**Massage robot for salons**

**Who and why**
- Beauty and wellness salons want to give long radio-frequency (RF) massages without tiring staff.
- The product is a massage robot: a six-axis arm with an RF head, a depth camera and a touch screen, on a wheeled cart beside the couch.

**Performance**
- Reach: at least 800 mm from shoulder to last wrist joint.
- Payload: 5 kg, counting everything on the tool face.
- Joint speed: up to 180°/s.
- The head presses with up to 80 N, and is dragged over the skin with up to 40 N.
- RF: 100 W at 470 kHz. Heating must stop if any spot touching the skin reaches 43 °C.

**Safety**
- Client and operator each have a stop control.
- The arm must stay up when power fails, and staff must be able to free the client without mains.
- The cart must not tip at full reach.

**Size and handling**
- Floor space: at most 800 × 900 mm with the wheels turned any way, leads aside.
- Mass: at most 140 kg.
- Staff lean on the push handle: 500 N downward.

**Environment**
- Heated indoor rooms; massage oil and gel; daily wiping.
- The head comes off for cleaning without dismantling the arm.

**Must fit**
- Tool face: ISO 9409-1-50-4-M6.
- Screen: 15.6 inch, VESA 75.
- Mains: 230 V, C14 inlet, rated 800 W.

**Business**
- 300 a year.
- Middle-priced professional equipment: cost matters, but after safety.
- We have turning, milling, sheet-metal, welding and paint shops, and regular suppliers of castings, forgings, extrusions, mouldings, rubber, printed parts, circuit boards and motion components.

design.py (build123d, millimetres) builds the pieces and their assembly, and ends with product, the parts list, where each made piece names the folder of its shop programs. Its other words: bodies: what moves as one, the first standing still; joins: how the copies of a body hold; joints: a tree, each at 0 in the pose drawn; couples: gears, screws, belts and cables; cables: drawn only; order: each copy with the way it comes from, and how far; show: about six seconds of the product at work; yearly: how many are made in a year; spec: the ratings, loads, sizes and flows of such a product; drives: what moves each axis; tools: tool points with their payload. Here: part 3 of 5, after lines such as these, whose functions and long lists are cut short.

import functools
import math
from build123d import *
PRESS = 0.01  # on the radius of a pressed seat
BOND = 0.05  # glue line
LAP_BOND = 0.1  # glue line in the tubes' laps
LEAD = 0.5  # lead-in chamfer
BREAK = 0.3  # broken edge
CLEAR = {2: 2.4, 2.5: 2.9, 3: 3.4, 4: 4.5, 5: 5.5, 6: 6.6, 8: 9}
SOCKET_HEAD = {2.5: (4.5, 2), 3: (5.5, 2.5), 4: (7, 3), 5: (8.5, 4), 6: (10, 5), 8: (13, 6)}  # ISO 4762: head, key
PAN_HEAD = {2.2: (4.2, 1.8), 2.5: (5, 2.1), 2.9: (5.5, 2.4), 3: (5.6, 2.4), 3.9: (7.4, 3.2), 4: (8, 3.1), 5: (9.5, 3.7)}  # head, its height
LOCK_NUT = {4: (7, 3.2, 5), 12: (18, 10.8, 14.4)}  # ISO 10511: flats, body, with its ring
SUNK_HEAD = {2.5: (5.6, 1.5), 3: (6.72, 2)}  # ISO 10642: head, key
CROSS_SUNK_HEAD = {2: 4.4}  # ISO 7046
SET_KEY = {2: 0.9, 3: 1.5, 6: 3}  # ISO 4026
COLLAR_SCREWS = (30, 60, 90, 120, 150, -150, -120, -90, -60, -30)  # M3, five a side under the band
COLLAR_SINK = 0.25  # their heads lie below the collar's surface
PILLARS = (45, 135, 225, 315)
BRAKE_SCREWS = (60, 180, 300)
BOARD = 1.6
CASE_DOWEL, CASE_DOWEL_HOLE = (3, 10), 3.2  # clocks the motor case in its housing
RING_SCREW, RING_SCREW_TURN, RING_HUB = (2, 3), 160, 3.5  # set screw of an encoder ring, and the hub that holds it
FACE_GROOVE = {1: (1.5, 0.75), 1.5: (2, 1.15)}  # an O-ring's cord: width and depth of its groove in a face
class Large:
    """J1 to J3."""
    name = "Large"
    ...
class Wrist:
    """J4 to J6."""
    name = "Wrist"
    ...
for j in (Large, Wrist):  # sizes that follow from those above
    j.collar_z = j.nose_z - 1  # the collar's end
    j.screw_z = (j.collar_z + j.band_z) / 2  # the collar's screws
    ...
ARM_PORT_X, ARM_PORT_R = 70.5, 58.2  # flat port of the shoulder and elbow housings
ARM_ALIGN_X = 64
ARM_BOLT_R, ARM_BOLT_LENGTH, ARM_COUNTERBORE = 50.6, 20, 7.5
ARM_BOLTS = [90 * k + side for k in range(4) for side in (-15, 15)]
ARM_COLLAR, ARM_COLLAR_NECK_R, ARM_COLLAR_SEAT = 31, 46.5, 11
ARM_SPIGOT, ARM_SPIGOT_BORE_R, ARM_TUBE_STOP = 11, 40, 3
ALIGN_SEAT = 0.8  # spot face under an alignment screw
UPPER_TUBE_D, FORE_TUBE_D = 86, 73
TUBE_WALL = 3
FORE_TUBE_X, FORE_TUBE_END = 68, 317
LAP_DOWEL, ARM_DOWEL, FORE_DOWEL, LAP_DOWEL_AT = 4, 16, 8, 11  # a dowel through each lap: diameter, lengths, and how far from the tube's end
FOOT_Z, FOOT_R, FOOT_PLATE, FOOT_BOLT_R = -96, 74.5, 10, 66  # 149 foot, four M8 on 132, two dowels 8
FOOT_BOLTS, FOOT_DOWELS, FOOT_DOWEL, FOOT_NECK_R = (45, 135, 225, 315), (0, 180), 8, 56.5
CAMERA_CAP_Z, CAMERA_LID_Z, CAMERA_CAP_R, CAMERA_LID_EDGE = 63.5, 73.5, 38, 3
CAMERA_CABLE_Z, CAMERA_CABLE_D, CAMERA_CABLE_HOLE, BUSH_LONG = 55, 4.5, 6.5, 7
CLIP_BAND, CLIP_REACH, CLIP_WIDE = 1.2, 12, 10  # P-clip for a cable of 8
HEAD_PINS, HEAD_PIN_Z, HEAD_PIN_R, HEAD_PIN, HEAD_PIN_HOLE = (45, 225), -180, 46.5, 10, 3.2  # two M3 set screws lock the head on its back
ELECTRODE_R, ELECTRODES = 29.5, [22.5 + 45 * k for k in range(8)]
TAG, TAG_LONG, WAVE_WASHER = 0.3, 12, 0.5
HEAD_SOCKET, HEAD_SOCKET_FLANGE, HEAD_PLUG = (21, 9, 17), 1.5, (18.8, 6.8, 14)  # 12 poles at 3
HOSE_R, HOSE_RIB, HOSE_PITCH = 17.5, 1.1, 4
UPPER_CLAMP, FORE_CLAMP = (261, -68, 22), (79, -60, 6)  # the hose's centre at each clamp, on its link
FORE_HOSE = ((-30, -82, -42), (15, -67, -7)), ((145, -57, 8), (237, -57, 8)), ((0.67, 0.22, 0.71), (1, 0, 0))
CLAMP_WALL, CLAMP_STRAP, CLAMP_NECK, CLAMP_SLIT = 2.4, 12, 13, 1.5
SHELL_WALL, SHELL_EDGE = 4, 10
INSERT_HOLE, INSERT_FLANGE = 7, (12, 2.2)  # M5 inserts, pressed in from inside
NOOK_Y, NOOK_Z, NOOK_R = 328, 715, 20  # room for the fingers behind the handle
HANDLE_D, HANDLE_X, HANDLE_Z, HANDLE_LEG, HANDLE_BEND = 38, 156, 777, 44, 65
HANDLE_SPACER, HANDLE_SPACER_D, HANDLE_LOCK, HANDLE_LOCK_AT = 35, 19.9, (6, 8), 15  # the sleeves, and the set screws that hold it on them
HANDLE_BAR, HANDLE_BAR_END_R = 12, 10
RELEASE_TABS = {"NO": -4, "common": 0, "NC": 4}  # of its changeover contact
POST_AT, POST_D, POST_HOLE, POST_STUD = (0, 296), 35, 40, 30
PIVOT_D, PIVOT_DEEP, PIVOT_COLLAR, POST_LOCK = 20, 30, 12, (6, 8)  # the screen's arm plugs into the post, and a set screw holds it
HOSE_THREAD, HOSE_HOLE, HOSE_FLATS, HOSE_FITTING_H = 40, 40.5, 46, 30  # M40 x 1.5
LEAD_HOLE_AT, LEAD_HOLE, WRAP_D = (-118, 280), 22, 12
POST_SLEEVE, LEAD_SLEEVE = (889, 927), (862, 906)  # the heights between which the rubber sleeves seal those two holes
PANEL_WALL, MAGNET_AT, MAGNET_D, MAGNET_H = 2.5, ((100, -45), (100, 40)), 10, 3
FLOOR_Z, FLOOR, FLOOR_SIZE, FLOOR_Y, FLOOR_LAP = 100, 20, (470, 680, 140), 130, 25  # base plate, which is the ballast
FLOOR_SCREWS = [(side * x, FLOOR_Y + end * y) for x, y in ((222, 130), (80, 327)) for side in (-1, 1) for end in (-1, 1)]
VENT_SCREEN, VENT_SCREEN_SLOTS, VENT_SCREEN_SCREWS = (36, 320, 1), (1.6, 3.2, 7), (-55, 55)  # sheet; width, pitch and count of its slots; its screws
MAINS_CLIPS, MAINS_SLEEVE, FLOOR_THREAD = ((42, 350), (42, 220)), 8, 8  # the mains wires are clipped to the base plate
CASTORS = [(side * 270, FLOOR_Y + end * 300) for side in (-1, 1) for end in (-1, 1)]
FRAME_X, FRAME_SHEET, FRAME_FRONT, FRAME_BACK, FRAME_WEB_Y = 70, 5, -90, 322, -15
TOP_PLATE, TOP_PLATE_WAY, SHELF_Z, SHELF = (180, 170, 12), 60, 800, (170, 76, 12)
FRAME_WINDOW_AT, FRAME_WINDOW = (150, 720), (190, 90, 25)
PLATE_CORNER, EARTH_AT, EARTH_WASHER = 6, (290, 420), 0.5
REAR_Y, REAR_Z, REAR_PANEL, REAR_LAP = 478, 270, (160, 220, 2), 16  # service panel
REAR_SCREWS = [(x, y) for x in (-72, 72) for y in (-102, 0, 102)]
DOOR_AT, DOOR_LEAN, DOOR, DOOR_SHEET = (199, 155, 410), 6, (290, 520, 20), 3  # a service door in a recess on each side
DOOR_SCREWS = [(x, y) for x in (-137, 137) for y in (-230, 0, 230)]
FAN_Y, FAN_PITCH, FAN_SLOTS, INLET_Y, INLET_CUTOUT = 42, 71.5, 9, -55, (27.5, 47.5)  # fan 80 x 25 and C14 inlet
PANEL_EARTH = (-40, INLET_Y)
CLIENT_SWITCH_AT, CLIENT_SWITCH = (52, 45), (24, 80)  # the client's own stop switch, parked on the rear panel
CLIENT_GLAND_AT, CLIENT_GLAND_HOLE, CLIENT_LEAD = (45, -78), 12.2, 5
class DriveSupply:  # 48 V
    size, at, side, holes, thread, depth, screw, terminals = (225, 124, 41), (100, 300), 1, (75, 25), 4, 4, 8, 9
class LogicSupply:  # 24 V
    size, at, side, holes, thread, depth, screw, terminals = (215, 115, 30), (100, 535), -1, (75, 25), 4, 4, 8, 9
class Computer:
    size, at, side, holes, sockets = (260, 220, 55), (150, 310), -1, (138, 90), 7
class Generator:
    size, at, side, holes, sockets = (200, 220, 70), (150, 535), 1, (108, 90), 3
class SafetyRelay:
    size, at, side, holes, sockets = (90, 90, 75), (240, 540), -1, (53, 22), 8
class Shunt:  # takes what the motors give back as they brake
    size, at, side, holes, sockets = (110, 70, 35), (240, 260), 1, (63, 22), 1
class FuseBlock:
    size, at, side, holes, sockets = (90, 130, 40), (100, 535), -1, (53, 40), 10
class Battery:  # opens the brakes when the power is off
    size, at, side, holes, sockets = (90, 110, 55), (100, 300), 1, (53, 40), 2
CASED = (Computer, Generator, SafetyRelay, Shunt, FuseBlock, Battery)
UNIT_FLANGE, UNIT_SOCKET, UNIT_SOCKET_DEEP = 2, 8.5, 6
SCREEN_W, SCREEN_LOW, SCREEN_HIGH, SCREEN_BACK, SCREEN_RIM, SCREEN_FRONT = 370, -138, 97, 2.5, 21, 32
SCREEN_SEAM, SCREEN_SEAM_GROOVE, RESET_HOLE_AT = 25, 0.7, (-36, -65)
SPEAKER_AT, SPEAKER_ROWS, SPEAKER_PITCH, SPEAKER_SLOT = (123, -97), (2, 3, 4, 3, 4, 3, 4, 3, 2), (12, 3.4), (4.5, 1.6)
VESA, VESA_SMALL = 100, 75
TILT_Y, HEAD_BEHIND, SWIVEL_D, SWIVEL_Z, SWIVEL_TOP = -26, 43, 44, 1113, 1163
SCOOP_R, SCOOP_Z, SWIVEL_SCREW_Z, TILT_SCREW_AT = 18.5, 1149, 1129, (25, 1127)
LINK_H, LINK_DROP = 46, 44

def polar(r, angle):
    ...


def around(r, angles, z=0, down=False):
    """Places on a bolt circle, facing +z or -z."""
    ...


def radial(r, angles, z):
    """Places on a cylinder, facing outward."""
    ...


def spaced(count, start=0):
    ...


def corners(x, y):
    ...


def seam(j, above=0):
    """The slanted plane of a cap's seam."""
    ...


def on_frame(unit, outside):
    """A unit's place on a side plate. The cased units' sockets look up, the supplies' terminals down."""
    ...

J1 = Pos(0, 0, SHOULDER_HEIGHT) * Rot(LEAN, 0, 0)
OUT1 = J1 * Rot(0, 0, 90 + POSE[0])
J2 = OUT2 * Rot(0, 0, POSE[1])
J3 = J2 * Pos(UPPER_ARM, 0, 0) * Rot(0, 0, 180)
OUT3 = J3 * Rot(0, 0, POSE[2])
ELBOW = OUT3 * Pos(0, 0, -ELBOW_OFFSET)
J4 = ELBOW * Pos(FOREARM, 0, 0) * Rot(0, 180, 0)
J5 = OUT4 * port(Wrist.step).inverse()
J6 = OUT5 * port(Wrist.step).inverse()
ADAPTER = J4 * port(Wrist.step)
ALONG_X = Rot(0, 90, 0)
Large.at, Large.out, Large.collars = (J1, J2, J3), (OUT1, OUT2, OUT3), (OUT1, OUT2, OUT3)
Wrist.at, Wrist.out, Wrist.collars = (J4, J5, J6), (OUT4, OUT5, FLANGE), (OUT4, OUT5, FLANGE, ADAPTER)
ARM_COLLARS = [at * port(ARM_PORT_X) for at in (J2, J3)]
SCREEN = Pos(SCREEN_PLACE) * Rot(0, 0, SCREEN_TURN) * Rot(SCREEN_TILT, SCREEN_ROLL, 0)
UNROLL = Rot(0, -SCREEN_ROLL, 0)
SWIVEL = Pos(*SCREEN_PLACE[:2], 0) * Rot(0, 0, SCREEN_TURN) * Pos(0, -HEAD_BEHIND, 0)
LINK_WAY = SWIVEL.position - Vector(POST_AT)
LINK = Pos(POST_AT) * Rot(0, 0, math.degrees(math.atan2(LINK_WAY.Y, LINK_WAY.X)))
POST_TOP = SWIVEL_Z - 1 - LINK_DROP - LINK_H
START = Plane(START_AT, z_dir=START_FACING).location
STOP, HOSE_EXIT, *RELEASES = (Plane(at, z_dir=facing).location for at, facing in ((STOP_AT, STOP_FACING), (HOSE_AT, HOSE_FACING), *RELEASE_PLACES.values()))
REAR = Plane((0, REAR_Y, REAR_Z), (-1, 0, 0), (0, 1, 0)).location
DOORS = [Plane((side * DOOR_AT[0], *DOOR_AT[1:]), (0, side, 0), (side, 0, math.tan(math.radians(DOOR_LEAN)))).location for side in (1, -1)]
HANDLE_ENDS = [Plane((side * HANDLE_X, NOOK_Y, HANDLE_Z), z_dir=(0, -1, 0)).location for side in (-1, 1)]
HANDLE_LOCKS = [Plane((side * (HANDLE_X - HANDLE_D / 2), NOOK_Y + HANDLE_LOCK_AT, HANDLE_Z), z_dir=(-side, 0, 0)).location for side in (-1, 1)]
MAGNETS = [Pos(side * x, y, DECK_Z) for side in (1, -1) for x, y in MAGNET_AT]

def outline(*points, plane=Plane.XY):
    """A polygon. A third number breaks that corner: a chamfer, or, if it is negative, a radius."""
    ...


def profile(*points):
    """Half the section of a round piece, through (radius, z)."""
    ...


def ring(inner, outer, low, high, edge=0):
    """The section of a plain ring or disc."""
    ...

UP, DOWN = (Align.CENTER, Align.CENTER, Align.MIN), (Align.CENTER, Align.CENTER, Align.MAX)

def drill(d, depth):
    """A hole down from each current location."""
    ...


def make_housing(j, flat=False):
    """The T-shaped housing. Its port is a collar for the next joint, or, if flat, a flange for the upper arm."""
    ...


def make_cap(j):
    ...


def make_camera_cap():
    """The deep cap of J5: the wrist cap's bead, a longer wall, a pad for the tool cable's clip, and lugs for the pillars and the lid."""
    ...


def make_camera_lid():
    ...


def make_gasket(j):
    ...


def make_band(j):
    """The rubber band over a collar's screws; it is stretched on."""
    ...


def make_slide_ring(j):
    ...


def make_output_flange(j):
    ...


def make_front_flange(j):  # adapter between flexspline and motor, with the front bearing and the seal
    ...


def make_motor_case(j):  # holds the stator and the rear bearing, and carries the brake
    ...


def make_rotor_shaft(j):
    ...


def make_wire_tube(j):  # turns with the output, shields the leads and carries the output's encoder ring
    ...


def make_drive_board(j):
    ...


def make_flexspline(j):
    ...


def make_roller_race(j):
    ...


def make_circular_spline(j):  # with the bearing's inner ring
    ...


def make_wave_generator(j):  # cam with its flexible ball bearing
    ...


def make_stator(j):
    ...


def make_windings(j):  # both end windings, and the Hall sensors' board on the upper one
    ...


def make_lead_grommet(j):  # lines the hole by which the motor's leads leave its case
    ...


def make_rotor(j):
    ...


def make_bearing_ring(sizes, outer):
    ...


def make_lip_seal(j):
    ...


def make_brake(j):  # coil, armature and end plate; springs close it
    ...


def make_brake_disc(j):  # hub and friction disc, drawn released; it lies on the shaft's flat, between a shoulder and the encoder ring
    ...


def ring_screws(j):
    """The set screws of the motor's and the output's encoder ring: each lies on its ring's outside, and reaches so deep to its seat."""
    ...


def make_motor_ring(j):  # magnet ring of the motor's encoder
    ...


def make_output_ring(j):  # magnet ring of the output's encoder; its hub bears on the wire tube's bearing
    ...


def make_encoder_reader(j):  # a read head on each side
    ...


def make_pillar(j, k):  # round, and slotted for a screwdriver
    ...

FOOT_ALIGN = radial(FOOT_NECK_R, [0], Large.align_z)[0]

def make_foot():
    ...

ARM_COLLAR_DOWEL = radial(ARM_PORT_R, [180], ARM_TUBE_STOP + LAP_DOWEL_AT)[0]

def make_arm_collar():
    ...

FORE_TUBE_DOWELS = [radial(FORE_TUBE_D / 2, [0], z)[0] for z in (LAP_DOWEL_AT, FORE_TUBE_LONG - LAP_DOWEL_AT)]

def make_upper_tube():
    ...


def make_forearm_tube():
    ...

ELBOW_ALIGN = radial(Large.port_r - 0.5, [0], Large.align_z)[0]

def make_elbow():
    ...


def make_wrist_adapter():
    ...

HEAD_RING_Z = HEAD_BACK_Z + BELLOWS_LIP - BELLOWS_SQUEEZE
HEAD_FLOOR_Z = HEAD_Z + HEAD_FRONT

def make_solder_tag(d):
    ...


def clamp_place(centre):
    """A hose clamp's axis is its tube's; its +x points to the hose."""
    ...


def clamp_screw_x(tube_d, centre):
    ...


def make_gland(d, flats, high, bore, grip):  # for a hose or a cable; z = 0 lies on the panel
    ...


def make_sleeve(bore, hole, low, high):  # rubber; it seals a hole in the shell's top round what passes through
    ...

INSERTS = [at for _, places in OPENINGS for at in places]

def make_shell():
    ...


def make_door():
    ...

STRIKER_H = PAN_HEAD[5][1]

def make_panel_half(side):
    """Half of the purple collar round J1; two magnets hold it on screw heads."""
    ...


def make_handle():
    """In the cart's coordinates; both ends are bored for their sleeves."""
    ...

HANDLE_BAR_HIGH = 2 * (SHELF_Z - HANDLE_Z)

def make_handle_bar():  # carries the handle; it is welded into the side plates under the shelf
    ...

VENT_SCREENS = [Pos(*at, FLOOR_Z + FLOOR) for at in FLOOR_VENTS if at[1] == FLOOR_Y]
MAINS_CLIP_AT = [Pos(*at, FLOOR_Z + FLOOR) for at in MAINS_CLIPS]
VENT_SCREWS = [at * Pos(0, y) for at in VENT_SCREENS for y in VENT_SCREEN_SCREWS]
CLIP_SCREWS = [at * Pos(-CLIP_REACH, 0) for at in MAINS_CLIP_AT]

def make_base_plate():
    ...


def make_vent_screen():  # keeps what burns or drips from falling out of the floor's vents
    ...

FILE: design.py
TOP_PLATE_AT = OUT1 * Pos(0, 0, FOOT_Z - TOP_PLATE[2])
FRAME_TOP = [(TOP_PLATE_AT * Pos(end * (TOP_PLATE[0] / 2 - 10), 0, 0)).position for end in (-1, 1)]  # the side plates' slanted edge
WEB_HEIGHT = 660


def unit_holes(unit):
    """A unit's screws on a side plate, as (y, z)."""
    return [(unit.at[0] + y, unit.at[1] + z) for z, y in corners(*unit.holes)]


def side_plate_holes():
    """Both side plates are cut alike. Plain holes, and tapped ones: diameter and places."""
    plain = [(CLEAR[unit.thread], unit_holes(unit)) for unit in (DriveSupply, LogicSupply)]
    return plain, [(4, [at for unit in CASED for at in unit_holes(unit)] + [EARTH_AT])]


def side_plate_outline():
    bottom, (front, back) = FLOOR_Z + FLOOR, FRAME_TOP
    notch = (FRAME_BACK, SHELF_Z - HANDLE_BAR_HIGH), (FRAME_BACK - HANDLE_BAR, SHELF_Z - HANDLE_BAR_HIGH), (FRAME_BACK - HANDLE_BAR, SHELF_Z)
    with BuildSketch() as plate:
        add(outline((FRAME_FRONT, bottom), (FRAME_BACK, bottom), *notch, (back.Y + 60, SHELF_Z, -20), (back.Y, back.Z), (front.Y, front.Z)))
        with Locations(FRAME_WINDOW_AT):
            RectangleRounded(*FRAME_WINDOW, mode=Mode.SUBTRACT)
    return plate.sketch


def make_side_plate():  # x and y are the cart's y and z
    with BuildPart() as plate:
        extrude(side_plate_outline(), FRAME_SHEET)
        for d, places in sum(side_plate_holes(), []):
            with Locations(*[(*at, FRAME_SHEET) for at in places]):
                drill(d, FRAME_SHEET)
    return plate.part


def make_window_trim():  # edging that keeps the cables off a side plate's window
    wide, high, corner = FRAME_WINDOW
    with BuildPart() as trim:
        for grow, low, top, mode in ((4, -1.2, FRAME_SHEET + 1.2, Mode.ADD), (5, 0, FRAME_SHEET, Mode.SUBTRACT), (0.1, 0, FRAME_SHEET, Mode.ADD), (-1.5, -1.2, FRAME_SHEET + 1.2, Mode.SUBTRACT)):
            with BuildSketch(Plane.XY.offset(low)):
                RectangleRounded(wide + 2 * grow, high + 2 * grow, corner + grow)
            extrude(amount=top - low, mode=mode)
    return trim.part


def web_plate_outline():
    with BuildSketch() as web:
        Rectangle(2 * FRAME_X, WEB_HEIGHT, align=(Align.CENTER, Align.MIN))
        with Locations((0, WEB_HEIGHT / 4), (0, 3 * WEB_HEIGHT / 4)):
            SlotOverall(WEB_HEIGHT / 3, FRAME_X, rotation=90, mode=Mode.SUBTRACT)
    return web.sketch


def make_web_plate():
    with BuildPart() as web:
        extrude(web_plate_outline(), FRAME_SHEET)
    return web.part


def top_plate_outline():
    with BuildSketch() as plate:
        RectangleRounded(*TOP_PLATE[:2], PLATE_CORNER)
        Circle(TOP_PLATE_WAY / 2, mode=Mode.SUBTRACT)
    return plate.sketch


def make_top_plate():  # carries the arm's foot on four M8 and two dowels
    with BuildPart() as plate:
        extrude(top_plate_outline(), TOP_PLATE[2])
        for angles, d in ((FOOT_BOLTS, 8), (FOOT_DOWELS, FOOT_DOWEL - 2 * PRESS)):
            with Locations(*around(FOOT_BOLT_R, angles, TOP_PLATE[2])):
                drill(d, TOP_PLATE[2])
    return plate.part


SHELF_Y = FRAME_BACK - SHELF[1] / 2
SHELF_THREAD = Pos(POST_AT[0], POST_AT[1] - SHELF_Y, SHELF[2])


def make_shelf():  # carries the screen's post in an M12 thread
    with BuildPart() as shelf:
        with BuildSketch():
            RectangleRounded(*SHELF[:2], PLATE_CORNER)
        extrude(amount=SHELF[2])
        with Locations(SHELF_THREAD):
            drill(12, SHELF[2])
    return shelf.part


FAN_SCREWS = [(x, FAN_Y + y) for x, y in corners(FAN_PITCH / 2, FAN_PITCH / 2)]


def rear_panel_outline():
    with BuildSketch() as panel:
        RectangleRounded(*REAR_PANEL[:2], 8)
        with Locations((0, INLET_Y)):
            RectangleRounded(*INLET_CUTOUT, 1, mode=Mode.SUBTRACT)
        for y in (8 * (k - FAN_SLOTS // 2) for k in range(FAN_SLOTS)):
            with Locations((0, FAN_Y + y)):
                SlotOverall(round(2 * math.sqrt(38 ** 2 - y ** 2)), 5, mode=Mode.SUBTRACT)
        with Locations(*REAR_SCREWS):
            Circle(CLEAR[5] / 2, mode=Mode.SUBTRACT)
        with Locations(*FAN_SCREWS, PANEL_EARTH):
            Circle(CLEAR[4] / 2, mode=Mode.SUBTRACT)
        with Locations(CLIENT_GLAND_AT):
            Circle(CLIENT_GLAND_HOLE / 2, mode=Mode.SUBTRACT)
    return panel.sketch


def make_rear_panel():
    with BuildPart() as panel:
        extrude(rear_panel_outline(), REAR_PANEL[2])
    return panel.part


# ================================================================ bought: screws
def key_socket(top, key, depth):
    with BuildSketch(Plane.XY.offset(top - depth)) as socket:
        RegularPolygon(key / 2, 6, major_radius=False)
    return socket.sketch

def make_socket_screw(d, length):  # ISO 4762
    head, key = SOCKET_HEAD[d]
    with BuildPart() as screw:
        revolve(profile((0, -length), (d / 2, -length), (d / 2, 0), (head / 2, 0), (head / 2, d), (0, d)), Axis.Z)
        extrude(key_socket(d, key, 0.6 * d), d, mode=Mode.SUBTRACT)
    return screw.part


def make_sunk_screw(d, length):  # ISO 10642
    head, key = SUNK_HEAD[d]
    with BuildPart() as screw:
        revolve(profile((0, -length), (d / 2, -length), (d / 2, (d - head) / 2), (head / 2, 0), (0, 0)), Axis.Z)
        extrude(key_socket(0, key, 0.45 * d), d, mode=Mode.SUBTRACT)
    return screw.part


def cross_recess(top, head, deep):
    with Locations((0, 0, top)):
        Box(0.55 * head, 0.13 * head, 2 * deep, mode=Mode.SUBTRACT)
        Box(0.13 * head, 0.55 * head, 2 * deep, mode=Mode.SUBTRACT)


def make_cross_sunk_screw(d, length):  # ISO 7046
    head = CROSS_SUNK_HEAD[d]
    with BuildPart() as screw:
        revolve(profile((0, -length), (d / 2, -length), (d / 2, (d - head) / 2), (head / 2, 0), (0, 0)), Axis.Z)
        cross_recess(0, head, 0.4 * d)
    return screw.part


def make_button_screw(length):  # ISO 7380 M3
    with BuildPart() as screw:
        revolve(profile((0, -length), (1.5, -length), (1.5, 0), (2.85, 0), (2.85, 1.65, -1.4), (0, 1.65)), Axis.Z)
        extrude(key_socket(1.65, 2, 1.1), 2, mode=Mode.SUBTRACT)
    return screw.part


def make_pan_screw(d, length):  # ISO 7045, and the tapping screws
    head, high = PAN_HEAD[d]
    with BuildPart() as screw:
        revolve(profile((0, -length), (d / 2, -length), (d / 2, 0), (head / 2, 0), (head / 2, high, -0.6 * high), (0, high)), Axis.Z)
        cross_recess(high, head, 0.6 * high)
    return screw.part


def make_set_screw(d, length):  # ISO 4026
    with BuildPart() as screw:
        revolve(profile((0, -length), (d / 2, -length, 0.12 * d), (d / 2, 0), (0, 0)), Axis.Z)
        extrude(key_socket(0, SET_KEY[d], 0.6 * d), d, mode=Mode.SUBTRACT)
    return screw.part


def make_lock_nut(d):  # ISO 10511
    flats, body, high = LOCK_NUT[d]
    with BuildPart() as nut:
        with BuildSketch():
            RegularPolygon(flats / 2, 6, major_radius=False)
        extrude(amount=body)
        Cylinder(0.47 * flats, high, align=UP)
        Cylinder(d / 2, high, align=UP, mode=Mode.SUBTRACT)
    return nut.part


def make_o_ring(bore, cord):
    with BuildPart() as seal:
        Torus((bore + cord) / 2, cord / 2)
    return seal.part


def make_insert():  # z = 0 lies on the shell's outside
    barrel, (flange, high) = INSERT_HOLE / 2 + 0.04, INSERT_FLANGE
    with BuildPart() as insert:
        revolve(profile((2.5, -0.2), (barrel, -0.2, BREAK), (barrel, -SHELL_WALL), (flange / 2, -SHELL_WALL), (flange / 2, -SHELL_WALL - high, LEAD), (2.5, -SHELL_WALL - high)), Axis.Z)
    return insert.part


def make_disc(d, high, bore=0, edge=0):  # washers, dowels and magnets
    with BuildPart() as disc:
        revolve(ring(bore / 2, d / 2, 0, high, edge), Axis.Z)
    return disc.part


# ================================================================ bought: buttons
def make_button_body(barrel, head, high, button, deep, tabs=(-2.5, 2.5)):
    """A threaded barrel with solder tabs; z = 0 lies on the panel."""
    with BuildPart() as body:
        revolve(profile((0, -deep), (barrel / 2 - 1, -deep), (barrel / 2 - 1, -12), (barrel / 2, -12), (barrel / 2, 0), (head / 2, 0), (head / 2, high, high / 2), (button / 2 + 0.1, high),
                        (button / 2 + 0.1, high - 4), (0, high - 4)), Axis.Z)
        with Locations(*[(x, 0, -deep) for x in tabs]):
            Box(0.5, 2.2, 5, align=DOWN)
    return body.part


def make_button(button, high):
    with BuildPart() as part:
        revolve(profile((0, high - 2.5), (button / 2, high - 2.5), (button / 2, high + 2, -1), (0, high + 2)), Axis.Z)
    return part.part


def make_panel_nut(d, flats, high, wall=SHELL_WALL):  # behind a wall
    with BuildPart() as nut:
        with BuildSketch(Plane.XY.offset(-wall)):
            RegularPolygon(flats / 2, 6, major_radius=False)
            Circle(d / 2, mode=Mode.SUBTRACT)
        extrude(amount=-high)
    return nut.part


def make_stop_body():
    with BuildPart() as body:
        revolve(profile((0, -13), (11, -13), (11, 0), (14.75, 0), (14.75, 11, -1.2), (9.2, 11), (9.2, 5), (0, 5)), Axis.Z)
    return body.part


def make_stop_head():
    with BuildPart() as head:
        revolve(profile((0, 10), (9, 10), (9, 20), (20, 20, -1.5), (20, 39, -9.5), (0, 39)), Axis.Z)
    return head.part


def make_stop_contacts():  # two normally closed blocks
    with BuildPart() as contacts:
        with Locations((0, 0, -13)):
            Box(29.5, 29.5, 6, align=DOWN)
            with GridLocations(10, 0, 2, 1):
                Box(9.6, 38, 34, align=DOWN)
    return contacts.part


def make_client_switch():  # a grip with a magnet in its flat back; z = 0 lies on its button's end
    d, long = CLIENT_SWITCH
    with BuildPart() as grip:
        revolve(profile((0, -long), (d / 2, -long, -0.3 * d), (d / 2, 0, -2), (d / 3 + 0.1, 0), (d / 3 + 0.1, -4), (0, -4)), Axis.Z)
        with Locations((0, d / 2 - 0.5, -long / 2)):
            Box(d / 2, 3, long / 2)
    return grip.part


# ================================================================ bought: the cart's running gear and electrics
CASTOR_WHEEL, CASTOR_TRAIL = 75, 30
CASTOR_AXLE = Pos(CASTOR_TRAIL, 0, CASTOR_WHEEL / 2 - FLOOR_Z) * Rot(90, 0, 0)


def make_castor_head():  # M12 stem
    with BuildPart() as head:
        revolve(profile((0, 25), (6, 25, 1), (6, 0), (22, 0, -2.5), (22, -5), (6, -5), (6, -7.9), (8.5, -7.9), (8.5, -9.9), (0, -9.9)), Axis.Z)
    return head.part


def make_castor_fork():  # with its brake pedal
    top, axle = -5.2, CASTOR_AXLE.position.Z
    with BuildPart() as fork:
        with BuildSketch(Plane.XY.offset(top)):
            Circle(22)
            Rectangle(31, 34)
            Circle(6.1, mode=Mode.SUBTRACT)
        extrude(amount=-2.5)
        for side in (-1, 1):
            extrude(outline((-15.5, top), (15.5, top), (CASTOR_TRAIL + 14, axle - 10, -9), (CASTOR_TRAIL - 8, axle - 10, -9), plane=Plane.XZ.offset(side * 15.75)), 1.25, both=True)
        extrude(profile((14, top - 2), (50, -24), (79.5, -27), (79.5, -29.5), (49, -26.5), (48, -23.5), (14, top - 2.5)), 14.5, both=True)
        with Locations(CASTOR_AXLE):
            Cylinder(4, 34)
    return fork.part


def make_castor_wheel():
    r = CASTOR_WHEEL / 2
    with BuildPart() as wheel:
        half = (4.1, 14.3), (9, 14.3), (9, 6), (28, 6), (28, 12.5), (r, 12.5, -5)
        revolve(profile(*half, *[(p[0], -p[1], *p[2:]) for p in reversed(half)]), Axis.Z)
    return wheel.part


TERMINAL_PITCH = 9.5


def terminal(unit, k):
    """The top of a supply's screw terminal k."""
    return unit.size[0] / 2 - 8, (k - (unit.terminals - 1) / 2) * TERMINAL_PITCH, unit.size[2] - 13


def make_supply(unit):
    long, wide, high = unit.size
    with BuildPart() as supply:
        extrude(profile((-long / 2, 0), (long / 2, 0), (long / 2, high - 15), (long / 2 - 17, high - 15), (long / 2 - 17, high), (-long / 2, high)), wide / 2, both=True)
        with Locations(*[terminal(unit, k) for k in range(unit.terminals)]):
            Cylinder(3.3, 2, align=DOWN)
        with Locations((-8, 0, high)):
            with GridLocations(14, 0, int(long / 20), 1):
                Box(5, wide - 24, 2, mode=Mode.SUBTRACT)  # vents
        with Locations(*[Pos(at) * Rot(180, 0, 0) for at in corners(*unit.holes)]):
            drill(unit.thread, unit.depth)
    return supply.part


def unit_socket(unit, k):
    """The mouth of socket k on a cased unit's top, which looks up in the cart."""
    return unit.size[0] / 2, (k - (unit.sockets - 1) / 2) * unit.size[1] / (unit.sockets + 1), unit.size[2] / 2


def make_cased_unit(unit):  # a finned case with two flanges and a row of sockets
    long, wide, high = unit.size
    with BuildPart() as case:
        Box(long, wide, high, align=UP)
        fillet(case.edges().group_by(Axis.Z)[-1].filter_by(Axis.X), 4)
        Box(2 * unit.holes[0] + 14, wide, UNIT_FLANGE, align=UP)
        with Locations((0, 0, high)):
            with GridLocations(0, wide / 10, 1, 8):
                Box(long, wide / 20, 10, mode=Mode.SUBTRACT)
        with Locations(*[Pos(unit_socket(unit, k)) * ALONG_X for k in range(unit.sockets)]):
            Box(UNIT_SOCKET, UNIT_SOCKET, UNIT_SOCKET_DEEP, align=DOWN, mode=Mode.SUBTRACT)
        with Locations(*[(*at, UNIT_FLANGE) for at in corners(*unit.holes)]):
            drill(CLEAR[4], UNIT_FLANGE)
    return case.part


def make_cable_clip():  # its loop lies about y, over the origin
    r = MAINS_SLEEVE / 2
    with BuildPart() as clip:
        with BuildSketch(Plane.XZ):
            with Locations((0, r + CLIP_BAND)):
                Circle(r + CLIP_BAND)
            Rectangle(CLIP_REACH + 5, 2 * CLIP_BAND, align=(Align.MAX, Align.MIN))
            with Locations((0, r + CLIP_BAND)):
                Circle(r, mode=Mode.SUBTRACT)
        extrude(amount=CLIP_WIDE / 2, both=True)
        with Locations((-CLIP_REACH, 0, 2 * CLIP_BAND)):
            drill(CLEAR[4], 2 * CLIP_BAND)
    return clip.part


def make_inlet():  # C14 with fuse drawer and switch well
    with BuildPart() as inlet:
        with BuildSketch():
            RectangleRounded(31, 51.5, 2)
        extrude(amount=3)
        with BuildSketch():
            RectangleRounded(INLET_CUTOUT[0] - 0.4, INLET_CUTOUT[1] - 0.4, 2.3)
        extrude(amount=-24)
        extrude(outline((-12.3, -21.8), (12.3, -21.8), (12.3, -5.2, 5), (-12.3, -5.2, 5), plane=Plane.XY.offset(3)), -16.5, mode=Mode.SUBTRACT)
        with Locations((-7, -15.5, -14), (7, -15.5, -14), (0, -11.5, -14)):
            Box(2, 4, 15.5, align=UP)  # pins
        with Locations((-4, 14, -24), (4, 14, -24), (0, -11.5, -24)):
            Box(0.8, 4.8, 8, align=DOWN)  # tabs
        with Locations((0, 14, 3)):
            Box(19.2, 13, 9, align=DOWN, mode=Mode.SUBTRACT)
        for side in (-1, 1):  # snaps
            edge = side * INLET_CUTOUT[0] / 2
            extrude(profile((edge - side * 0.5, -REAR_PANEL[2] - 0.1), (edge + side * 0.6, -REAR_PANEL[2] - 0.1), (edge - side * 0.5, -REAR_PANEL[2] - 7)), 4, both=True)
    return inlet.part


def make_rocker():
    with BuildPart() as rocker:
        extrude(profile((-8.8, 3.2), (0, 1.8), (8.8, 3.2), (8.2, -3), (-8.2, -3)), 6.4, both=True)
    return rocker.part


def make_fan_frame():
    with BuildPart() as frame:
        with BuildSketch(Plane.XY, Plane.XY.offset(21)):
            RectangleRounded(80, 80, 3.5)
            with Locations(*corners(FAN_PITCH / 2, FAN_PITCH / 2)):
                Circle(2.15, mode=Mode.SUBTRACT)
        extrude(amount=4)
        Cylinder(39.8, 25, align=UP)
        Cylinder(38.2, 25, align=UP, mode=Mode.SUBTRACT)
        with BuildSketch():
            Circle(17.5)
            Rectangle(78, 4)
            Rectangle(4, 78)
        extrude(amount=3)
        Cylinder(1.5, 15, align=UP)
    return frame.part


def make_fan_rotor():
    with BuildPart() as rotor:
        revolve(profile((1.55, 3.2), (17.5, 3.2), (17.5, 24.5, -1.5), (0, 24.5), (0, 15.1), (1.55, 15.1)), Axis.Z)
        with Locations(*[at * Rot(45, 0, 0) for at in around(25, spaced(7), 14)]):
            Box(22, 24, 1.2)
    return rotor.part


# ================================================================ bought: screen and its arm
SCREEN_PORTS, SCREEN_PORT_Z, SCREEN_PORT_Y = (-68, -7, 24), -78, 15
VESA_HOLES = corners(VESA_SMALL / 2, VESA_SMALL / 2)


def screen_rim(y, half, low, high, corner):
    return outline((-half, low, -corner), (half, low, -corner), (half, high, -corner), (-half, high, -corner), plane=Plane.XZ.offset(-y))


GLASS, GLASS_ROOM, GLASS_TAPE, GLASS_LAP = 1.5, 1.2, 0.8, 6


def pane_rim(below, inset):
    return screen_rim(SCREEN_FRONT - below, SCREEN_W / 2 - 10 - inset, SCREEN_LOW + 22 + inset, SCREEN_HIGH - 12 - inset, 2)


def make_screen():
    half = SCREEN_W / 2
    with BuildPart() as screen:
        loft([screen_rim(SCREEN_BACK, 70, -62, 58, 20), screen_rim(SCREEN_BACK + 12, 160, -124, 86, 14), *[screen_rim(y, half, SCREEN_LOW, SCREEN_HIGH, 10) for y in (SCREEN_RIM, SCREEN_FRONT)]], ruled=True)
        extrude(pane_rim(GLASS + GLASS_TAPE, 0), GLASS + GLASS_TAPE, dir=(0, 1, 0), mode=Mode.SUBTRACT)  # for the glass
        extrude(screen_rim(0, 95, SCREEN_LOW - 5, SCREEN_PORT_Z, 3), SCREEN_RIM - 1, dir=(0, 1, 0), mode=Mode.SUBTRACT)  # bay for the plugs
        extrude(screen_rim(0, 119, 64.5, 69.5, 2), SCREEN_BACK + 9, dir=(0, 1, 0), mode=Mode.SUBTRACT)  # vent
        with BuildSketch(Plane.XZ):
            for row, count in enumerate(SPEAKER_ROWS, -(len(SPEAKER_ROWS) // 2)):  # loudspeakers
                with Locations(*[(side * SPEAKER_AT[0], SPEAKER_AT[1] + row * SPEAKER_PITCH[1]) for side in (-1, 1)]):
                    with GridLocations(SPEAKER_PITCH[0], 0, count, 1):
                        SlotOverall(*SPEAKER_SLOT)
            with Locations(RESET_HOLE_AT):
                Circle(1.5)
            with Locations(*[(x, z) for x in (12 - half, half - 12) for z in (SCREEN_LOW + 12, SCREEN_HIGH - 12)]):  # its own screws
                Circle(3)
        extrude(amount=-SCREEN_RIM - 2, mode=Mode.SUBTRACT)
        groove = SCREEN_SEAM_GROOVE  # the seam between back and bezel
        extrude(screen_rim(SCREEN_SEAM, half + 1, SCREEN_LOW - 1, SCREEN_HIGH + 1, 10) - screen_rim(SCREEN_SEAM, half - groove, SCREEN_LOW + groove, SCREEN_HIGH - groove, 10 - groove), groove / 2, both=True, mode=Mode.SUBTRACT)
        with Locations(*[(x, SCREEN_PORT_Y, SCREEN_PORT_Z) for x in SCREEN_PORTS]):  # sockets
            Box(12, 4.5, 7, align=UP, mode=Mode.SUBTRACT)
        with Locations(*[Pos(x, SCREEN_BACK, z) * Rot(90, 0, 0) for x, z in VESA_HOLES]):  # VESA 75
            drill(4, 8)
    return screen.part


def make_screen_glass():
    with BuildPart() as glass:
        extrude(pane_rim(GLASS, GLASS_ROOM), GLASS, dir=(0, 1, 0))
    return glass.part


def make_screen_tape():  # the glass lies on it
    with BuildPart() as tape:
        extrude(pane_rim(GLASS + GLASS_TAPE, GLASS_ROOM), GLASS_TAPE, dir=(0, 1, 0))
        extrude(pane_rim(GLASS + GLASS_TAPE, GLASS_ROOM + GLASS_LAP), GLASS_TAPE, dir=(0, 1, 0), mode=Mode.SUBTRACT)
    return tape.part


def make_screen_plug():
    with BuildPart() as plug:
        extrude(outline((-8, 0), (8, 0), (8, -16, 2), (4, -24), (-4, -24), (-8, -16, 2), plane=Plane.XZ), 4.5, both=True)
        Box(12, 4.56, 6.5, align=UP)
    return plug.part


KNUCKLE_R, KNUCKLE_W, KNUCKLE_PIN = 17, 30, 8


def make_tilt_plate():
    """Four arms with the holes of VESA 75 and 100, a boss, and two ears on the tilt pin."""
    tip, waist = VESA / 2 + 9, 33
    with BuildPart() as plate:
        arm = ((tip + 2, tip - 10, -6), (tip - 10, tip + 2, -6), (0, waist, -45))
        extrude(outline(*[(*polar(math.hypot(x, z), turn + math.degrees(math.atan2(z, x))), r) for turn in spaced(4) for x, z, r in arm], plane=Plane.XZ), SCREEN_BACK, dir=(0, 1, 0))
        with Locations(Rot(90, 0, 0)):
            Cone(30, 24, 7, align=UP)
        with Locations(*[Pos(x, 0, z) * Rot(90, 0, 0) for x, z in (*VESA_HOLES, *corners(VESA / 2, VESA / 2))]):
            drill(CLEAR[4], SCREEN_BACK)
        for side in (-1, 1):
            with BuildSketch(UNROLL * Plane.YZ.offset(side * (KNUCKLE_W / 2 + 1.5))):
                with Locations((TILT_Y / 2 - 4, 0)):
                    SlotOverall(-TILT_Y + 10, 20)
            extrude(amount=1.5, both=True)
        with Locations(UNROLL * Pos(0, TILT_Y, 0) * ALONG_X):
            Cylinder(KNUCKLE_PIN / 2, KNUCKLE_W + 8)
    return plate.part


TILT_AT = (SWIVEL.inverse() * SCREEN * Pos(0, TILT_Y, 0)).position


def make_swivel():
    r = SWIVEL_D / 2
    with BuildPart() as swivel:
        revolve(profile((0, SWIVEL_Z - 25), (6, SWIVEL_Z - 25), (6, SWIVEL_Z), (r, SWIVEL_Z, 1), (r, SWIVEL_TOP, -4), (0, SWIVEL_TOP)), Axis.Z)
        with Locations(Pos(TILT_AT) * ALONG_X):
            Cylinder(KNUCKLE_R, KNUCKLE_W)
            with Locations((0, 0, KNUCKLE_W / 2 + 5), (0, 0, -KNUCKLE_W / 2 - 5)):
                Cylinder(KNUCKLE_R, 10, mode=Mode.SUBTRACT)  # room for the ears
            Cylinder(KNUCKLE_PIN / 2, KNUCKLE_W, mode=Mode.SUBTRACT)
        with Locations(Pos(0, *TILT_SCREW_AT) * ALONG_X):
            Cylinder(9.5, KNUCKLE_W)
        with Locations((0, 0, SWIVEL_TOP + 1)):  # its top is hollow, and scooped out on one side
            drill(2 * SCOOP_R, SWIVEL_TOP + 1 - SCOOP_Z)
        extrude(Pos(0, 0.7 * r) * profile((-r - 1, SCOOP_Z), (-0.4 * r, SCOOP_Z, -6), (-0.2 * r, SWIVEL_TOP + 1), (-r - 1, SWIVEL_TOP + 1)), 2 * r, dir=(0, -1, 0), mode=Mode.SUBTRACT)
        turn_screw, tilt_screw = radial(r, [180], SWIVEL_SCREW_Z)[0], Pos(-KNUCKLE_W / 2, *TILT_SCREW_AT) * Rot(0, -90, 0)
        for at, head, key in ((turn_screw, 6.5, 3), (tilt_screw, 11, 5)):  # the screws that set its friction
            with Locations(at):
                drill(head + 1.5, 3)
                with Locations((0, 0, -0.3)):
                    Cylinder(head / 2, 2.7, align=DOWN)
            extrude(at * key_socket(0, key, 2.5), 2.5, mode=Mode.SUBTRACT)
    return swivel.part


def link_side(low, high):
    """The link from the side, between two heights below its crowned top."""
    reach, top, r = LINK_WAY.length, SWIVEL_Z - 1, SWIVEL_D / 2 + 1
    with BuildSketch(Plane.XZ) as side:
        with BuildLine():
            ends = []
            for down in (low, high):
                ThreePointArc((r, top - LINK_DROP - down), (reach / 2, top - 0.3 * LINK_DROP - down), (reach - r, top - down))
                Line((-r, top - LINK_DROP - down), (r, top - LINK_DROP - down))
                Line((reach - r, top - down), (reach + r, top - down))
                ends.append(((-r, top - LINK_DROP - down), (reach + r, top - down)))
            Line(ends[0][0], ends[1][0])
            Line(ends[0][1], ends[1][1])
        make_face()
    return side.sketch


def make_link(low, high):
    """The screen's swing arm, or the cable cover under it."""
    with BuildPart() as link:
        extrude(link_side(low, high), SWIVEL_D, both=True)
        with BuildSketch(Plane.XY.offset(SWIVEL_Z)):
            with Locations((LINK_WAY.length / 2, 0)):
                SlotCenterToCenter(LINK_WAY.length, SWIVEL_D)
        extrude(amount=-200, mode=Mode.INTERSECT)
        with Locations((LINK_WAY.length, 0, SWIVEL_Z)):
            drill(12, 26)
        with Locations((0, 0, POST_TOP + PIVOT_DEEP)):
            drill(PIVOT_D, PIVOT_DEEP)
    return link.part


POST_END = POST_TOP - PIVOT_COLLAR
POST_LOCK_AT = radial(POST_D / 2, [90], POST_END - PIVOT_DEEP / 2)[0]


def make_post():  # with an M12 stud
    shelf, floor = SHELF_Z + SHELF[2], POST_END - PIVOT_DEEP
    with BuildPart() as post:
        revolve(profile((0, shelf - POST_STUD), (6, shelf - POST_STUD, 1), (6, shelf), (POST_D / 2, shelf, 1), (POST_D / 2, POST_END, 1), (PIVOT_D / 2, POST_END, LEAD), (PIVOT_D / 2, floor), (0, floor)), Axis.Z)
        with Locations(POST_LOCK_AT):
            drill(POST_LOCK[0], POST_D / 2)
    return post.part


def make_pivot():  # the fixed part of the screen's arm
    pin, spigot, reach = PIVOT_D / 2, PIVOT_D / 2 - BOND, PIVOT_DEEP - 1
    with BuildPart() as pivot:
        revolve(profile((0, POST_END - reach), (spigot, POST_END - reach, 1), (spigot, POST_END), (POST_D / 2, POST_END, 1), (POST_D / 2, POST_TOP, 1), (pin, POST_TOP), (pin, POST_TOP + reach, 1), (0, POST_TOP + reach)), Axis.Z)
    return pivot.part


# ================================================================ assembly
def copies(piece, frames, places=(Location(),)):
    return [frame * place * piece for frame in frames for place in places]


for j in (Large, Wrist):  # where the repeated pieces of a joint sit in it
    j.bolts = around(j.bolt_r, spaced(j.bolt_count, j.bolt_start), j.race_z, down=True)
    j.out_bolts = around(j.out_r, spaced(j.out_count), j.web_z, down=True)
    j.brake_bolts = around(j.brake_bolt_r, BRAKE_SCREWS, j.brake_top)
    j.collar_bolts = radial(j.collar_r - COLLAR_SINK, COLLAR_SCREWS, j.screw_z)
    j.cap_bolts = around(j.pillar_r, PILLARS, j.cap_z - j.recess)
    j.posts = [around(j.pillar_r, PILLARS, z) for z in (j.seat_top, j.reader_z + BOARD, j.board_z + BOARD)]
    j.lead_way = radial(j.case_r, [180], j.lead_z)
    j.bearings = [Pos(0, 0, j.front_bearing_z), Pos(0, 0, j.rear_z)]
    j.out_seal_at, j.hat_seal_at = [Pos(0, 0, j.out_z - FACE_GROOVE[j.out_seal[1]][1] / 2)], [Pos(0, 0, j.gear_z + FACE_GROOVE[j.hat_seal[1]][1] / 2)]
    j.dowel = around(j.bolt_r, [j.dowel_turn], j.case_z)
    j.ring_locks = [at * Pos(0, 0, RING_SCREW[1] - deep) for at, deep in ring_screws(j)]

SEATED = Pos(0, 0, -ALIGN_SEAT)
ALIGN_SCREWS = [OUT1 * FOOT_ALIGN * SEATED, J1 * Pos(Large.step + Large.align_z, 0, Large.port_r) * SEATED, OUT3 * ELBOW_ALIGN * SEATED]
ARM_ALIGN_SCREWS = [at * Pos(ARM_ALIGN_X, 0, ARM_PORT_R) * SEATED for at in (J2, J3)]
CLAMPS = (J2 * clamp_place(UPPER_CLAMP), ELBOW * clamp_place(FORE_CLAMP))
CLAMP_BOLTS = [at * Plane((clamp_screw_x(d, centre), -CLAMP_NECK / 2, 0), z_dir=(0, -1, 0)).location for at, d, centre in zip(CLAMPS, (UPPER_TUBE_D, FORE_TUBE_D), (UPPER_CLAMP, FORE_CLAMP))]
CUFF = ELBOW * Pos(FORE_HOSE[1][-1]) * ALONG_X
CASTOR_AT = [Pos(*at, FLOOR_Z) * Rot(0, 0, 90) for at in CASTORS]
SIDE_PLATES = [Plane.YZ.offset(x).location for x in (FRAME_X, -FRAME_X - FRAME_SHEET)]
PANEL_FACE = REAR * Pos(0, 0, REAR_PANEL[2])
INLET, FAN = PANEL_FACE * Pos(0, INLET_Y, 0), REAR * Pos(0, FAN_Y, 0) * Rot(180, 0, 0)
ROCKER = INLET * Pos(0, 14, 2)
EARTHS = [Plane((FRAME_X + FRAME_SHEET, *EARTH_AT), (0, 1, 0), (1, 0, 0)).location, REAR * Pos(PANEL_EARTH) * Rot(180, 0, 0) * Rot(0, 0, 90)]
TAGS = [at * Rot(0, 0, 180) for at in around(ELECTRODE_R, ELECTRODES, HEAD_FLOOR_Z)]
EARTH_TAGS = [at * Pos(0, 0, EARTH_WASHER) for at in EARTHS]
ELECTRODE_WASHERS = [at * Pos(0, 0, TAG) for at in TAGS]
HEAD_SOCKET_AT = J6 * Pos(0, 0, HEAD_RING_Z)
HEAD_PLUG_AT = HEAD_SOCKET_AT * Pos(0, 0, -HEAD_SOCKET_FLANGE)
FORE_TUBE = ELBOW * Pos(FORE_TUBE_X, 0, 0) * ALONG_X
HANDLE_SEATS = [at * Pos(0, 0, NOOK_Y - FRAME_BACK) * Rot(180, 0, 0) for at in HANDLE_ENDS]
CLIENT_GLAND = PANEL_FACE * Pos(CLIENT_GLAND_AT)
CLIENT_STOP = PANEL_FACE * Pos(CLIENT_SWITCH_AT[0], CLIENT_SWITCH_AT[1] + CLIENT_SWITCH[1] / 2, CLIENT_SWITCH[0] / 2 + 1) * Rot(-90, 0, 0)
HEAD_LOCKS = radial(HEAD_PIN_R, HEAD_PINS, HEAD_PIN_Z)
CAMERA_CABLE = radial(CAMERA_CAP_R, [0], CAMERA_CABLE_Z)[0]

if __name__ == "__main__":
    L, W = Large, Wrist
    assembly = Compound(children=[
        # the cart
        Pos(0, 0, FLOOR_Z) * make_base_plate(),  # Base plate-1
        *copies(make_side_plate(), SIDE_PLATES),  # Side plate
        Plane.XZ.offset(-FRAME_WEB_Y).location * Pos(0, FLOOR_Z + FLOOR, 0) * make_web_plate(),  # Web plate-1
        TOP_PLATE_AT * make_top_plate(),  # Top plate-1
        Pos(0, SHELF_Y, SHELF_Z) * make_shelf(),  # Shelf-1
        Plane.XZ.offset(-FRAME_BACK).location * Pos(0, HANDLE_Z, 0) * make_handle_bar(),  # Handle bar-1
        *copies(make_window_trim(), SIDE_PLATES, [Pos(FRAME_WINDOW_AT)]),  # Window trim
        *copies(make_castor_head(), CASTOR_AT),  # Castor head
        *copies(make_castor_fork(), CASTOR_AT),  # Castor fork
        *copies(make_castor_wheel(), CASTOR_AT, [CASTOR_AXLE]),  # Castor wheel
        on_frame(DriveSupply, False) * make_supply(DriveSupply),  # Drive supply-1
        *copies(make_socket_screw(4, DriveSupply.screw), [on_frame(DriveSupply, True)], [Pos(at) for at in corners(*DriveSupply.holes)]),  # Drive supply screw
        on_frame(LogicSupply, False) * make_supply(LogicSupply),  # Logic supply-1
        *copies(make_socket_screw(4, LogicSupply.screw), [on_frame(LogicSupply, True)], [Pos(at) for at in corners(*LogicSupply.holes)]),  # Logic supply screw
        on_frame(Computer, True) * make_cased_unit(Computer),  # Computer-1
        on_frame(Generator, True) * make_cased_unit(Generator),  # RF generator-1
        on_frame(SafetyRelay, True) * make_cased_unit(SafetyRelay),  # Safety relay-1
        on_frame(Shunt, True) * make_cased_unit(Shunt),  # Shunt regulator-1
        on_frame(FuseBlock, True) * make_cased_unit(FuseBlock),  # Fuse block-1
        on_frame(Battery, True) * make_cased_unit(Battery),  # Release battery-1
        *copies(make_socket_screw(4, 6), [on_frame(unit, True) * Pos(*at, UNIT_FLANGE) for unit in CASED for at in corners(*unit.holes)]),  # Unit screw
        *copies(make_solder_tag(4), EARTH_TAGS),  # Earth tag
        *copies(make_disc(8, EARTH_WASHER, 4.3), EARTHS),  # Earth lock washer
        EARTHS[0] * Pos(0, 0, TAG + EARTH_WASHER) * make_socket_screw(4, 6),  # Earth screw-1
        *copies(make_vent_screen(), VENT_SCREENS),  # Vent screen
        *copies(make_pan_screw(4, 8), VENT_SCREWS, [Pos(0, 0, VENT_SCREEN[2])]),  # Vent screen screw
        *copies(make_cable_clip(), MAINS_CLIP_AT),  # Mains clip
        *copies(make_pan_screw(4, 8), CLIP_SCREWS, [Pos(0, 0, 2 * CLIP_BAND)]),  # Mains clip screw
        Location() * make_shell(),  # Shell-1
        *copies(make_insert(), INSERTS),  # Shell insert
        *copies(make_socket_screw(5, 30), [Pos(*at, FLOOR_Z) * Rot(180, 0, 0) for at in FLOOR_SCREWS]),  # Shell screw
        Location() * make_handle(),  # Handle-1
        *copies(make_disc(HANDLE_SPACER_D, HANDLE_SPACER, 8.4, LEAD), HANDLE_SEATS),  # Handle spacer
        *copies(make_socket_screw(8, 45), HANDLE_SEATS, [Pos(0, 0, HANDLE_SPACER)]),  # Handle screw
        *copies(make_set_screw(*HANDLE_LOCK), HANDLE_LOCKS, [Pos(0, 0, HANDLE_LOCK[1] - (HANDLE_D - HANDLE_SPACER_D) / 2)]),  # Handle set screw
        START * make_button_body(19, 28, 6, 16, 22),  # Start button-1
        START * make_button(16, 6),  # Start button cap-1
        START * make_panel_nut(19, 22, 3),  # Start button nut-1
        STOP * make_stop_body(),  # Stop button-1
        STOP * make_stop_head(),  # Stop button head-1
        STOP * make_panel_nut(22, 26, 6),  # Stop button nut-1
        STOP * make_stop_contacts(),  # Stop button contacts-1
        *copies(make_button_body(19, 28, 6, 16, 22, RELEASE_TABS.values()), RELEASES),  # Release button
        *copies(make_button(16, 6), RELEASES),  # Release button cap
        *copies(make_panel_nut(19, 22, 3), RELEASES),  # Release button nut
        HOSE_EXIT * make_gland(HOSE_THREAD, HOSE_FLATS, HOSE_FITTING_H, 30, 2 * HOSE_R),  # Hose fitting-1
        HOSE_EXIT * make_panel_nut(HOSE_THREAD, HOSE_FLATS, 6),  # Hose fitting nut-1
        Pos(POST_AT) * make_sleeve(POST_D, POST_HOLE, *POST_SLEEVE),  # Post sleeve-1
        Pos(LEAD_HOLE_AT) * make_sleeve(WRAP_D, LEAD_HOLE, *LEAD_SLEEVE),  # Lead sleeve-1
        *copies(make_door(), DOORS),  # Door

        *copies(make_pan_screw(5, 10), DOORS, [Pos(*at, DOOR_SHEET) for at in DOOR_SCREWS]),  # Door screw
        REAR * make_rear_panel(),  # Rear panel-1
        *copies(make_pan_screw(5, 10), [PANEL_FACE], [Pos(at) for at in REAR_SCREWS]),  # Rear panel screw
        INLET * make_inlet(),  # Mains inlet-1
        ROCKER * Rot(0, -9, 0) * make_rocker(),  # Mains rocker-1
        FAN * make_fan_frame(),  # Fan frame-1
        FAN * make_fan_rotor(),  # Fan rotor-1
        *copies(make_pan_screw(4, 12), [PANEL_FACE], [Pos(at) for at in (*FAN_SCREWS, PANEL_EARTH)]),  # Fan screw
        *copies(make_lock_nut(4), [*[FAN * Pos(x, -y, 4) for x, y in corners(FAN_PITCH / 2, FAN_PITCH / 2)], EARTHS[1] * Pos(0, 0, TAG + EARTH_WASHER)]),  # Fan nut
        CLIENT_GLAND * make_gland(12, 15, 20, CLIENT_LEAD, CLIENT_LEAD),  # Client gland-1
        CLIENT_GLAND * make_panel_nut(12, 17, 5, REAR_PANEL[2]),  # Client gland nut-1
        CLIENT_STOP * make_client_switch(),  # Client switch-1
        CLIENT_STOP * make_button(2 * CLIENT_SWITCH[0] / 3, 0),  # Client switch cap-1
        J1 * make_panel_half(1),  # Right panel-1
        J1 * make_panel_half(-1),  # Left panel-1
        *copies(make_disc(MAGNET_D, MAGNET_H), [J1], [at * Pos(0, 0, STRIKER_H) for at in MAGNETS]),  # Panel magnet
        *copies(make_pan_screw(5, 8), [J1], MAGNETS),  # Striker screw
        # the screen
        Pos(POST_AT) * make_post(),  # Screen post-1
        Pos(*POST_AT, SHELF_Z) * Rot(180, 0, 0) * make_lock_nut(12),  # Screen post nut-1
        Pos(POST_AT) * make_pivot(),  # Screen pivot-1
        Pos(POST_AT) * POST_LOCK_AT * Pos(0, 0, POST_LOCK[1] - (POST_D - PIVOT_D) / 2 - BOND) * make_set_screw(*POST_LOCK),  # Screen set screw-1
        LINK * make_link(0, LINK_H - 9),  # Screen link-1
        LINK * make_link(LINK_H - 9, LINK_H),  # Screen link cover-1
        SWIVEL * make_swivel(),  # Screen swivel-1
        SCREEN * make_tilt_plate(),  # Screen plate-1
        SCREEN * make_screen(),  # Screen-1
        SCREEN * make_screen_tape(),  # Screen tape-1
        SCREEN * make_screen_glass(),  # Screen glass-1
        *copies(make_screen_plug(), [SCREEN], [Pos(x, SCREEN_PORT_Y, SCREEN_PORT_Z) for x in SCREEN_PORTS]),  # Screen plug
        *copies(make_pan_screw(4, 8), [SCREEN], [Pos(x, 0, z) * Rot(90, 0, 0) for x, z in VESA_HOLES]),  # Screen screw
        # the links
        OUT1 * make_foot(),  # Foot-1
        *copies(make_disc(FOOT_DOWEL, 20, edge=LEAD), [TOP_PLATE_AT], around(FOOT_BOLT_R, FOOT_DOWELS, 1)),  # Foot dowel
        *copies(make_disc(16, 1.6, 8.4), [OUT1], around(FOOT_BOLT_R, FOOT_BOLTS, FOOT_Z + FOOT_PLATE)),  # Foot washer
        *copies(make_socket_screw(8, 25), [OUT1], around(FOOT_BOLT_R, FOOT_BOLTS, FOOT_Z + FOOT_PLATE + 1.6)),  # Foot screw
        J1 * make_housing(L),  # Base housing-1
        *copies(make_housing(L, flat=True), (J2, J3)),  # Arm housing
        *copies(make_housing(W), W.at),  # Wrist housing
        *copies(make_arm_collar(), ARM_COLLARS),  # Arm collar
        *copies(make_socket_screw(4, ARM_BOLT_LENGTH), ARM_COLLARS, around(ARM_BOLT_R, ARM_BOLTS, ARM_COLLAR_SEAT)),  # Arm collar screw
        ARM_COLLARS[0] * Pos(0, 0, ARM_TUBE_STOP) * make_upper_tube(),  # Upper arm tube-1
        *copies(make_disc(LAP_DOWEL, ARM_DOWEL, edge=0.4), ARM_COLLARS, [ARM_COLLAR_DOWEL * Pos(0, 0, UPPER_TUBE_D / 2 - TUBE_WALL - ARM_PORT_R)]),  # Upper arm dowel
        ELBOW * make_elbow(),  # Elbow-1
        FORE_TUBE * make_forearm_tube(),  # Forearm tube-1
        *copies(make_disc(LAP_DOWEL, FORE_DOWEL, edge=0.4), [FORE_TUBE], [at * Pos(0, 0, -FORE_DOWEL - LAP_BOND) for at in FORE_TUBE_DOWELS]),  # Forearm dowel
        ADAPTER * make_wrist_adapter(),  # Wrist adapter-1
        *copies(make_button_screw(12), ALIGN_SCREWS),  # Alignment screw
        *copies(make_button_screw(16), ARM_ALIGN_SCREWS),  # Arm alignment screw
        # J1 to J3
        *copies(make_flexspline(L), L.at),  # Large flexspline
        *copies(make_roller_race(L), L.at),  # Large roller race
        *copies(make_circular_spline(L), L.out),  # Large circular spline
        *copies(make_wave_generator(L), L.at),  # Large wave generator
        *copies(make_socket_screw(L.bolt_d, L.bolt_length), L.at, L.bolts),  # Large reducer screw
        *copies(make_output_flange(L), L.out),  # Large output flange
        *copies(make_socket_screw(L.bolt_d, L.out_screw), L.out, L.out_bolts),  # Large output screw
        *copies(make_front_flange(L), L.at),  # Large front flange
        *copies(make_lip_seal(L), L.at),  # Large lip seal
        *copies(make_o_ring(*L.out_seal), L.out, L.out_seal_at),  # Large output seal
        *copies(make_o_ring(*L.hat_seal), L.at, L.hat_seal_at),  # Large front seal
        *copies(make_motor_case(L), L.at),  # Large motor case
        *copies(make_disc(*CASE_DOWEL, edge=BREAK), L.at, L.dowel),  # Large case dowel
        *copies(make_stator(L), L.at),  # Large stator
        *copies(make_windings(L), L.at),  # Large windings
        *copies(make_lead_grommet(L), L.at, L.lead_way),  # Large lead grommet
        *copies(make_rotor(L), L.at),  # Large rotor
        *copies(make_rotor_shaft(L), L.at),  # Large shaft
        *copies(make_bearing_ring(L.bearing, True), L.at, L.bearings),  # Large bearing outer ring
        *copies(make_bearing_ring(L.bearing, False), L.at, L.bearings),  # Large bearing inner ring
        *copies(make_brake(L), L.at),  # Large brake
        *copies(make_brake_disc(L), L.at),  # Large brake disc
        *copies(make_socket_screw(L.brake_bolt, L.brake_screw), L.at, L.brake_bolts),  # Large brake screw
        *copies(make_wire_tube(L), L.out),  # Large wire tube
        *copies(make_bearing_ring(L.tube_bearing, True), L.at, [Pos(0, 0, L.tube_bearing_z)]),  # Large tube bearing outer ring
        *copies(make_bearing_ring(L.tube_bearing, False), L.at, [Pos(0, 0, L.tube_bearing_z)]),  # Large tube bearing inner ring
        *copies(make_motor_ring(L), L.at),  # Large motor encoder ring
        *copies(make_output_ring(L), L.at),  # Large output encoder ring
        *copies(make_set_screw(*RING_SCREW), L.at, L.ring_locks),  # Large ring screw
        *copies(make_encoder_reader(L), L.at, [Pos(0, 0, L.reader_z)]),  # Large encoder reader
        *copies(make_drive_board(L), L.at, [Pos(0, 0, L.board_z)]),  # Large drive board
        *copies(make_pillar(L, 0), L.at, L.posts[0]),  # Large lower pillar
        *copies(make_pillar(L, 1), L.at, L.posts[1]),  # Large middle pillar
        *copies(make_pillar(L, 2), L.at, L.posts[2]),  # Large upper pillar
        *copies(make_gasket(L), L.at, [seam(L, L.skirt).location]),  # Large gasket
        *copies(make_cap(L), L.at),  # Large cap
        *copies(make_pan_screw(L.pillar_d, L.cap_screw), L.at, L.cap_bolts),  # Large cap screw
        *copies(make_slide_ring(L), L.out, [Pos(0, 0, L.collar_z)]),  # Large slide ring
        *copies(make_sunk_screw(3, L.collar_screw), L.collars, L.collar_bolts),  # Large collar screw
        *copies(make_band(L), L.collars),  # Large band
        # J4 to J6
        *copies(make_flexspline(W), W.at),  # Wrist flexspline
        *copies(make_roller_race(W), W.at),  # Wrist roller race
        *copies(make_circular_spline(W), W.out),  # Wrist circular spline
        *copies(make_wave_generator(W), W.at),  # Wrist wave generator
        *copies(make_socket_screw(W.bolt_d, W.bolt_length), W.at, W.bolts),  # Wrist reducer screw
        *copies(make_output_flange(W), W.out),  # Wrist output flange
        *copies(make_socket_screw(W.bolt_d, W.out_screw), W.out, W.out_bolts),  # Wrist output screw
        *copies(make_front_flange(W), W.at),  # Wrist front flange
        *copies(make_lip_seal(W), W.at),  # Wrist lip seal
        *copies(make_o_ring(*W.out_seal), W.out, W.out_seal_at),  # Wrist output seal
        *copies(make_o_ring(*W.hat_seal), W.at, W.hat_seal_at),  # Wrist front seal
        *copies(make_motor_case(W), W.at),  # Wrist motor case
        *copies(make_disc(*CASE_DOWEL, edge=BREAK), W.at, W.dowel),  # Wrist case dowel
        *copies(make_stator(W), W.at),  # Wrist stator
        *copies(make_windings(W), W.at),  # Wrist windings
        *copies(make_lead_grommet(W), W.at, W.lead_way),  # Wrist lead grommet
        *copies(make_rotor(W), W.at),  # Wrist rotor
        *copies(make_rotor_shaft(W), W.at),  # Wrist shaft
        *copies(make_bearing_ring(W.bearing, True), W.at, W.bearings),  # Wrist bearing outer ring
        *copies(make_bearing_ring(W.bearing, False), W.at, W.bearings),  # Wrist bearing inner ring
        *copies(make_brake(W), W.at),  # Wrist brake
        *copies(make_brake_disc(W), W.at),  # Wrist brake disc
        *copies(make_socket_screw(W.brake_bolt, W.brake_screw), W.at, W.brake_bolts),  # Wrist brake screw
        *copies(make_wire_tube(W), W.out),  # Wrist wire tube
        *copies(make_bearing_ring(W.tube_bearing, True), W.at, [Pos(0, 0, W.tube_bearing_z)]),  # Wrist tube bearing outer ring
        *copies(make_bearing_ring(W.tube_bearing, False), W.at, [Pos(0, 0, W.tube_bearing_z)]),  # Wrist tube bearing inner ring
        *copies(make_motor_ring(W), W.at),  # Wrist motor encoder ring
        *copies(make_output_ring(W), W.at),  # Wrist output encoder ring
        *copies(make_set_screw(*RING_SCREW), W.at, W.ring_locks),  # Wrist ring screw
        *copies(make_encoder_reader(W), W.at, [Pos(0, 0, W.reader_z)]),  # Wrist encoder reader
        *copies(make_drive_board(W), W.at, [Pos(0, 0, W.board_z)]),  # Wrist drive board
        *copies(make_pillar(W, 0), W.at, W.posts[0]),  # Wrist lower pillar
        *copies(make_pillar(W, 1), W.at, W.posts[1]),  # Wrist middle pillar
        *copies(make_pillar(W, 2), W.at, W.posts[2]),  # Wrist upper pillar
        *copies(make_gasket(W), W.at, [seam(W, W.skirt).location]),  # Wrist gasket
        *copies(make_cap(W), (J4, J6)),  # Wrist cap
        *copies(make_pan_screw(W.pillar_d, W.cap_screw), W.at, W.cap_bolts),  # Wrist cap screw
        *copies(make_slide_ring(W), W.out, [Pos(0, 0, W.collar_z)]),  # Wrist slide ring
        *copies(make_sunk_screw(3, W.collar_screw), W.collars, W.collar_bolts),  # Wrist collar screw
        *copies(make_band(W), W.collars),  # Wrist band
        # the camera
        J5 * make_camera_cap(),  # Camera cap-1
        J5 * make_camera_lid(),  # Camera lid-1
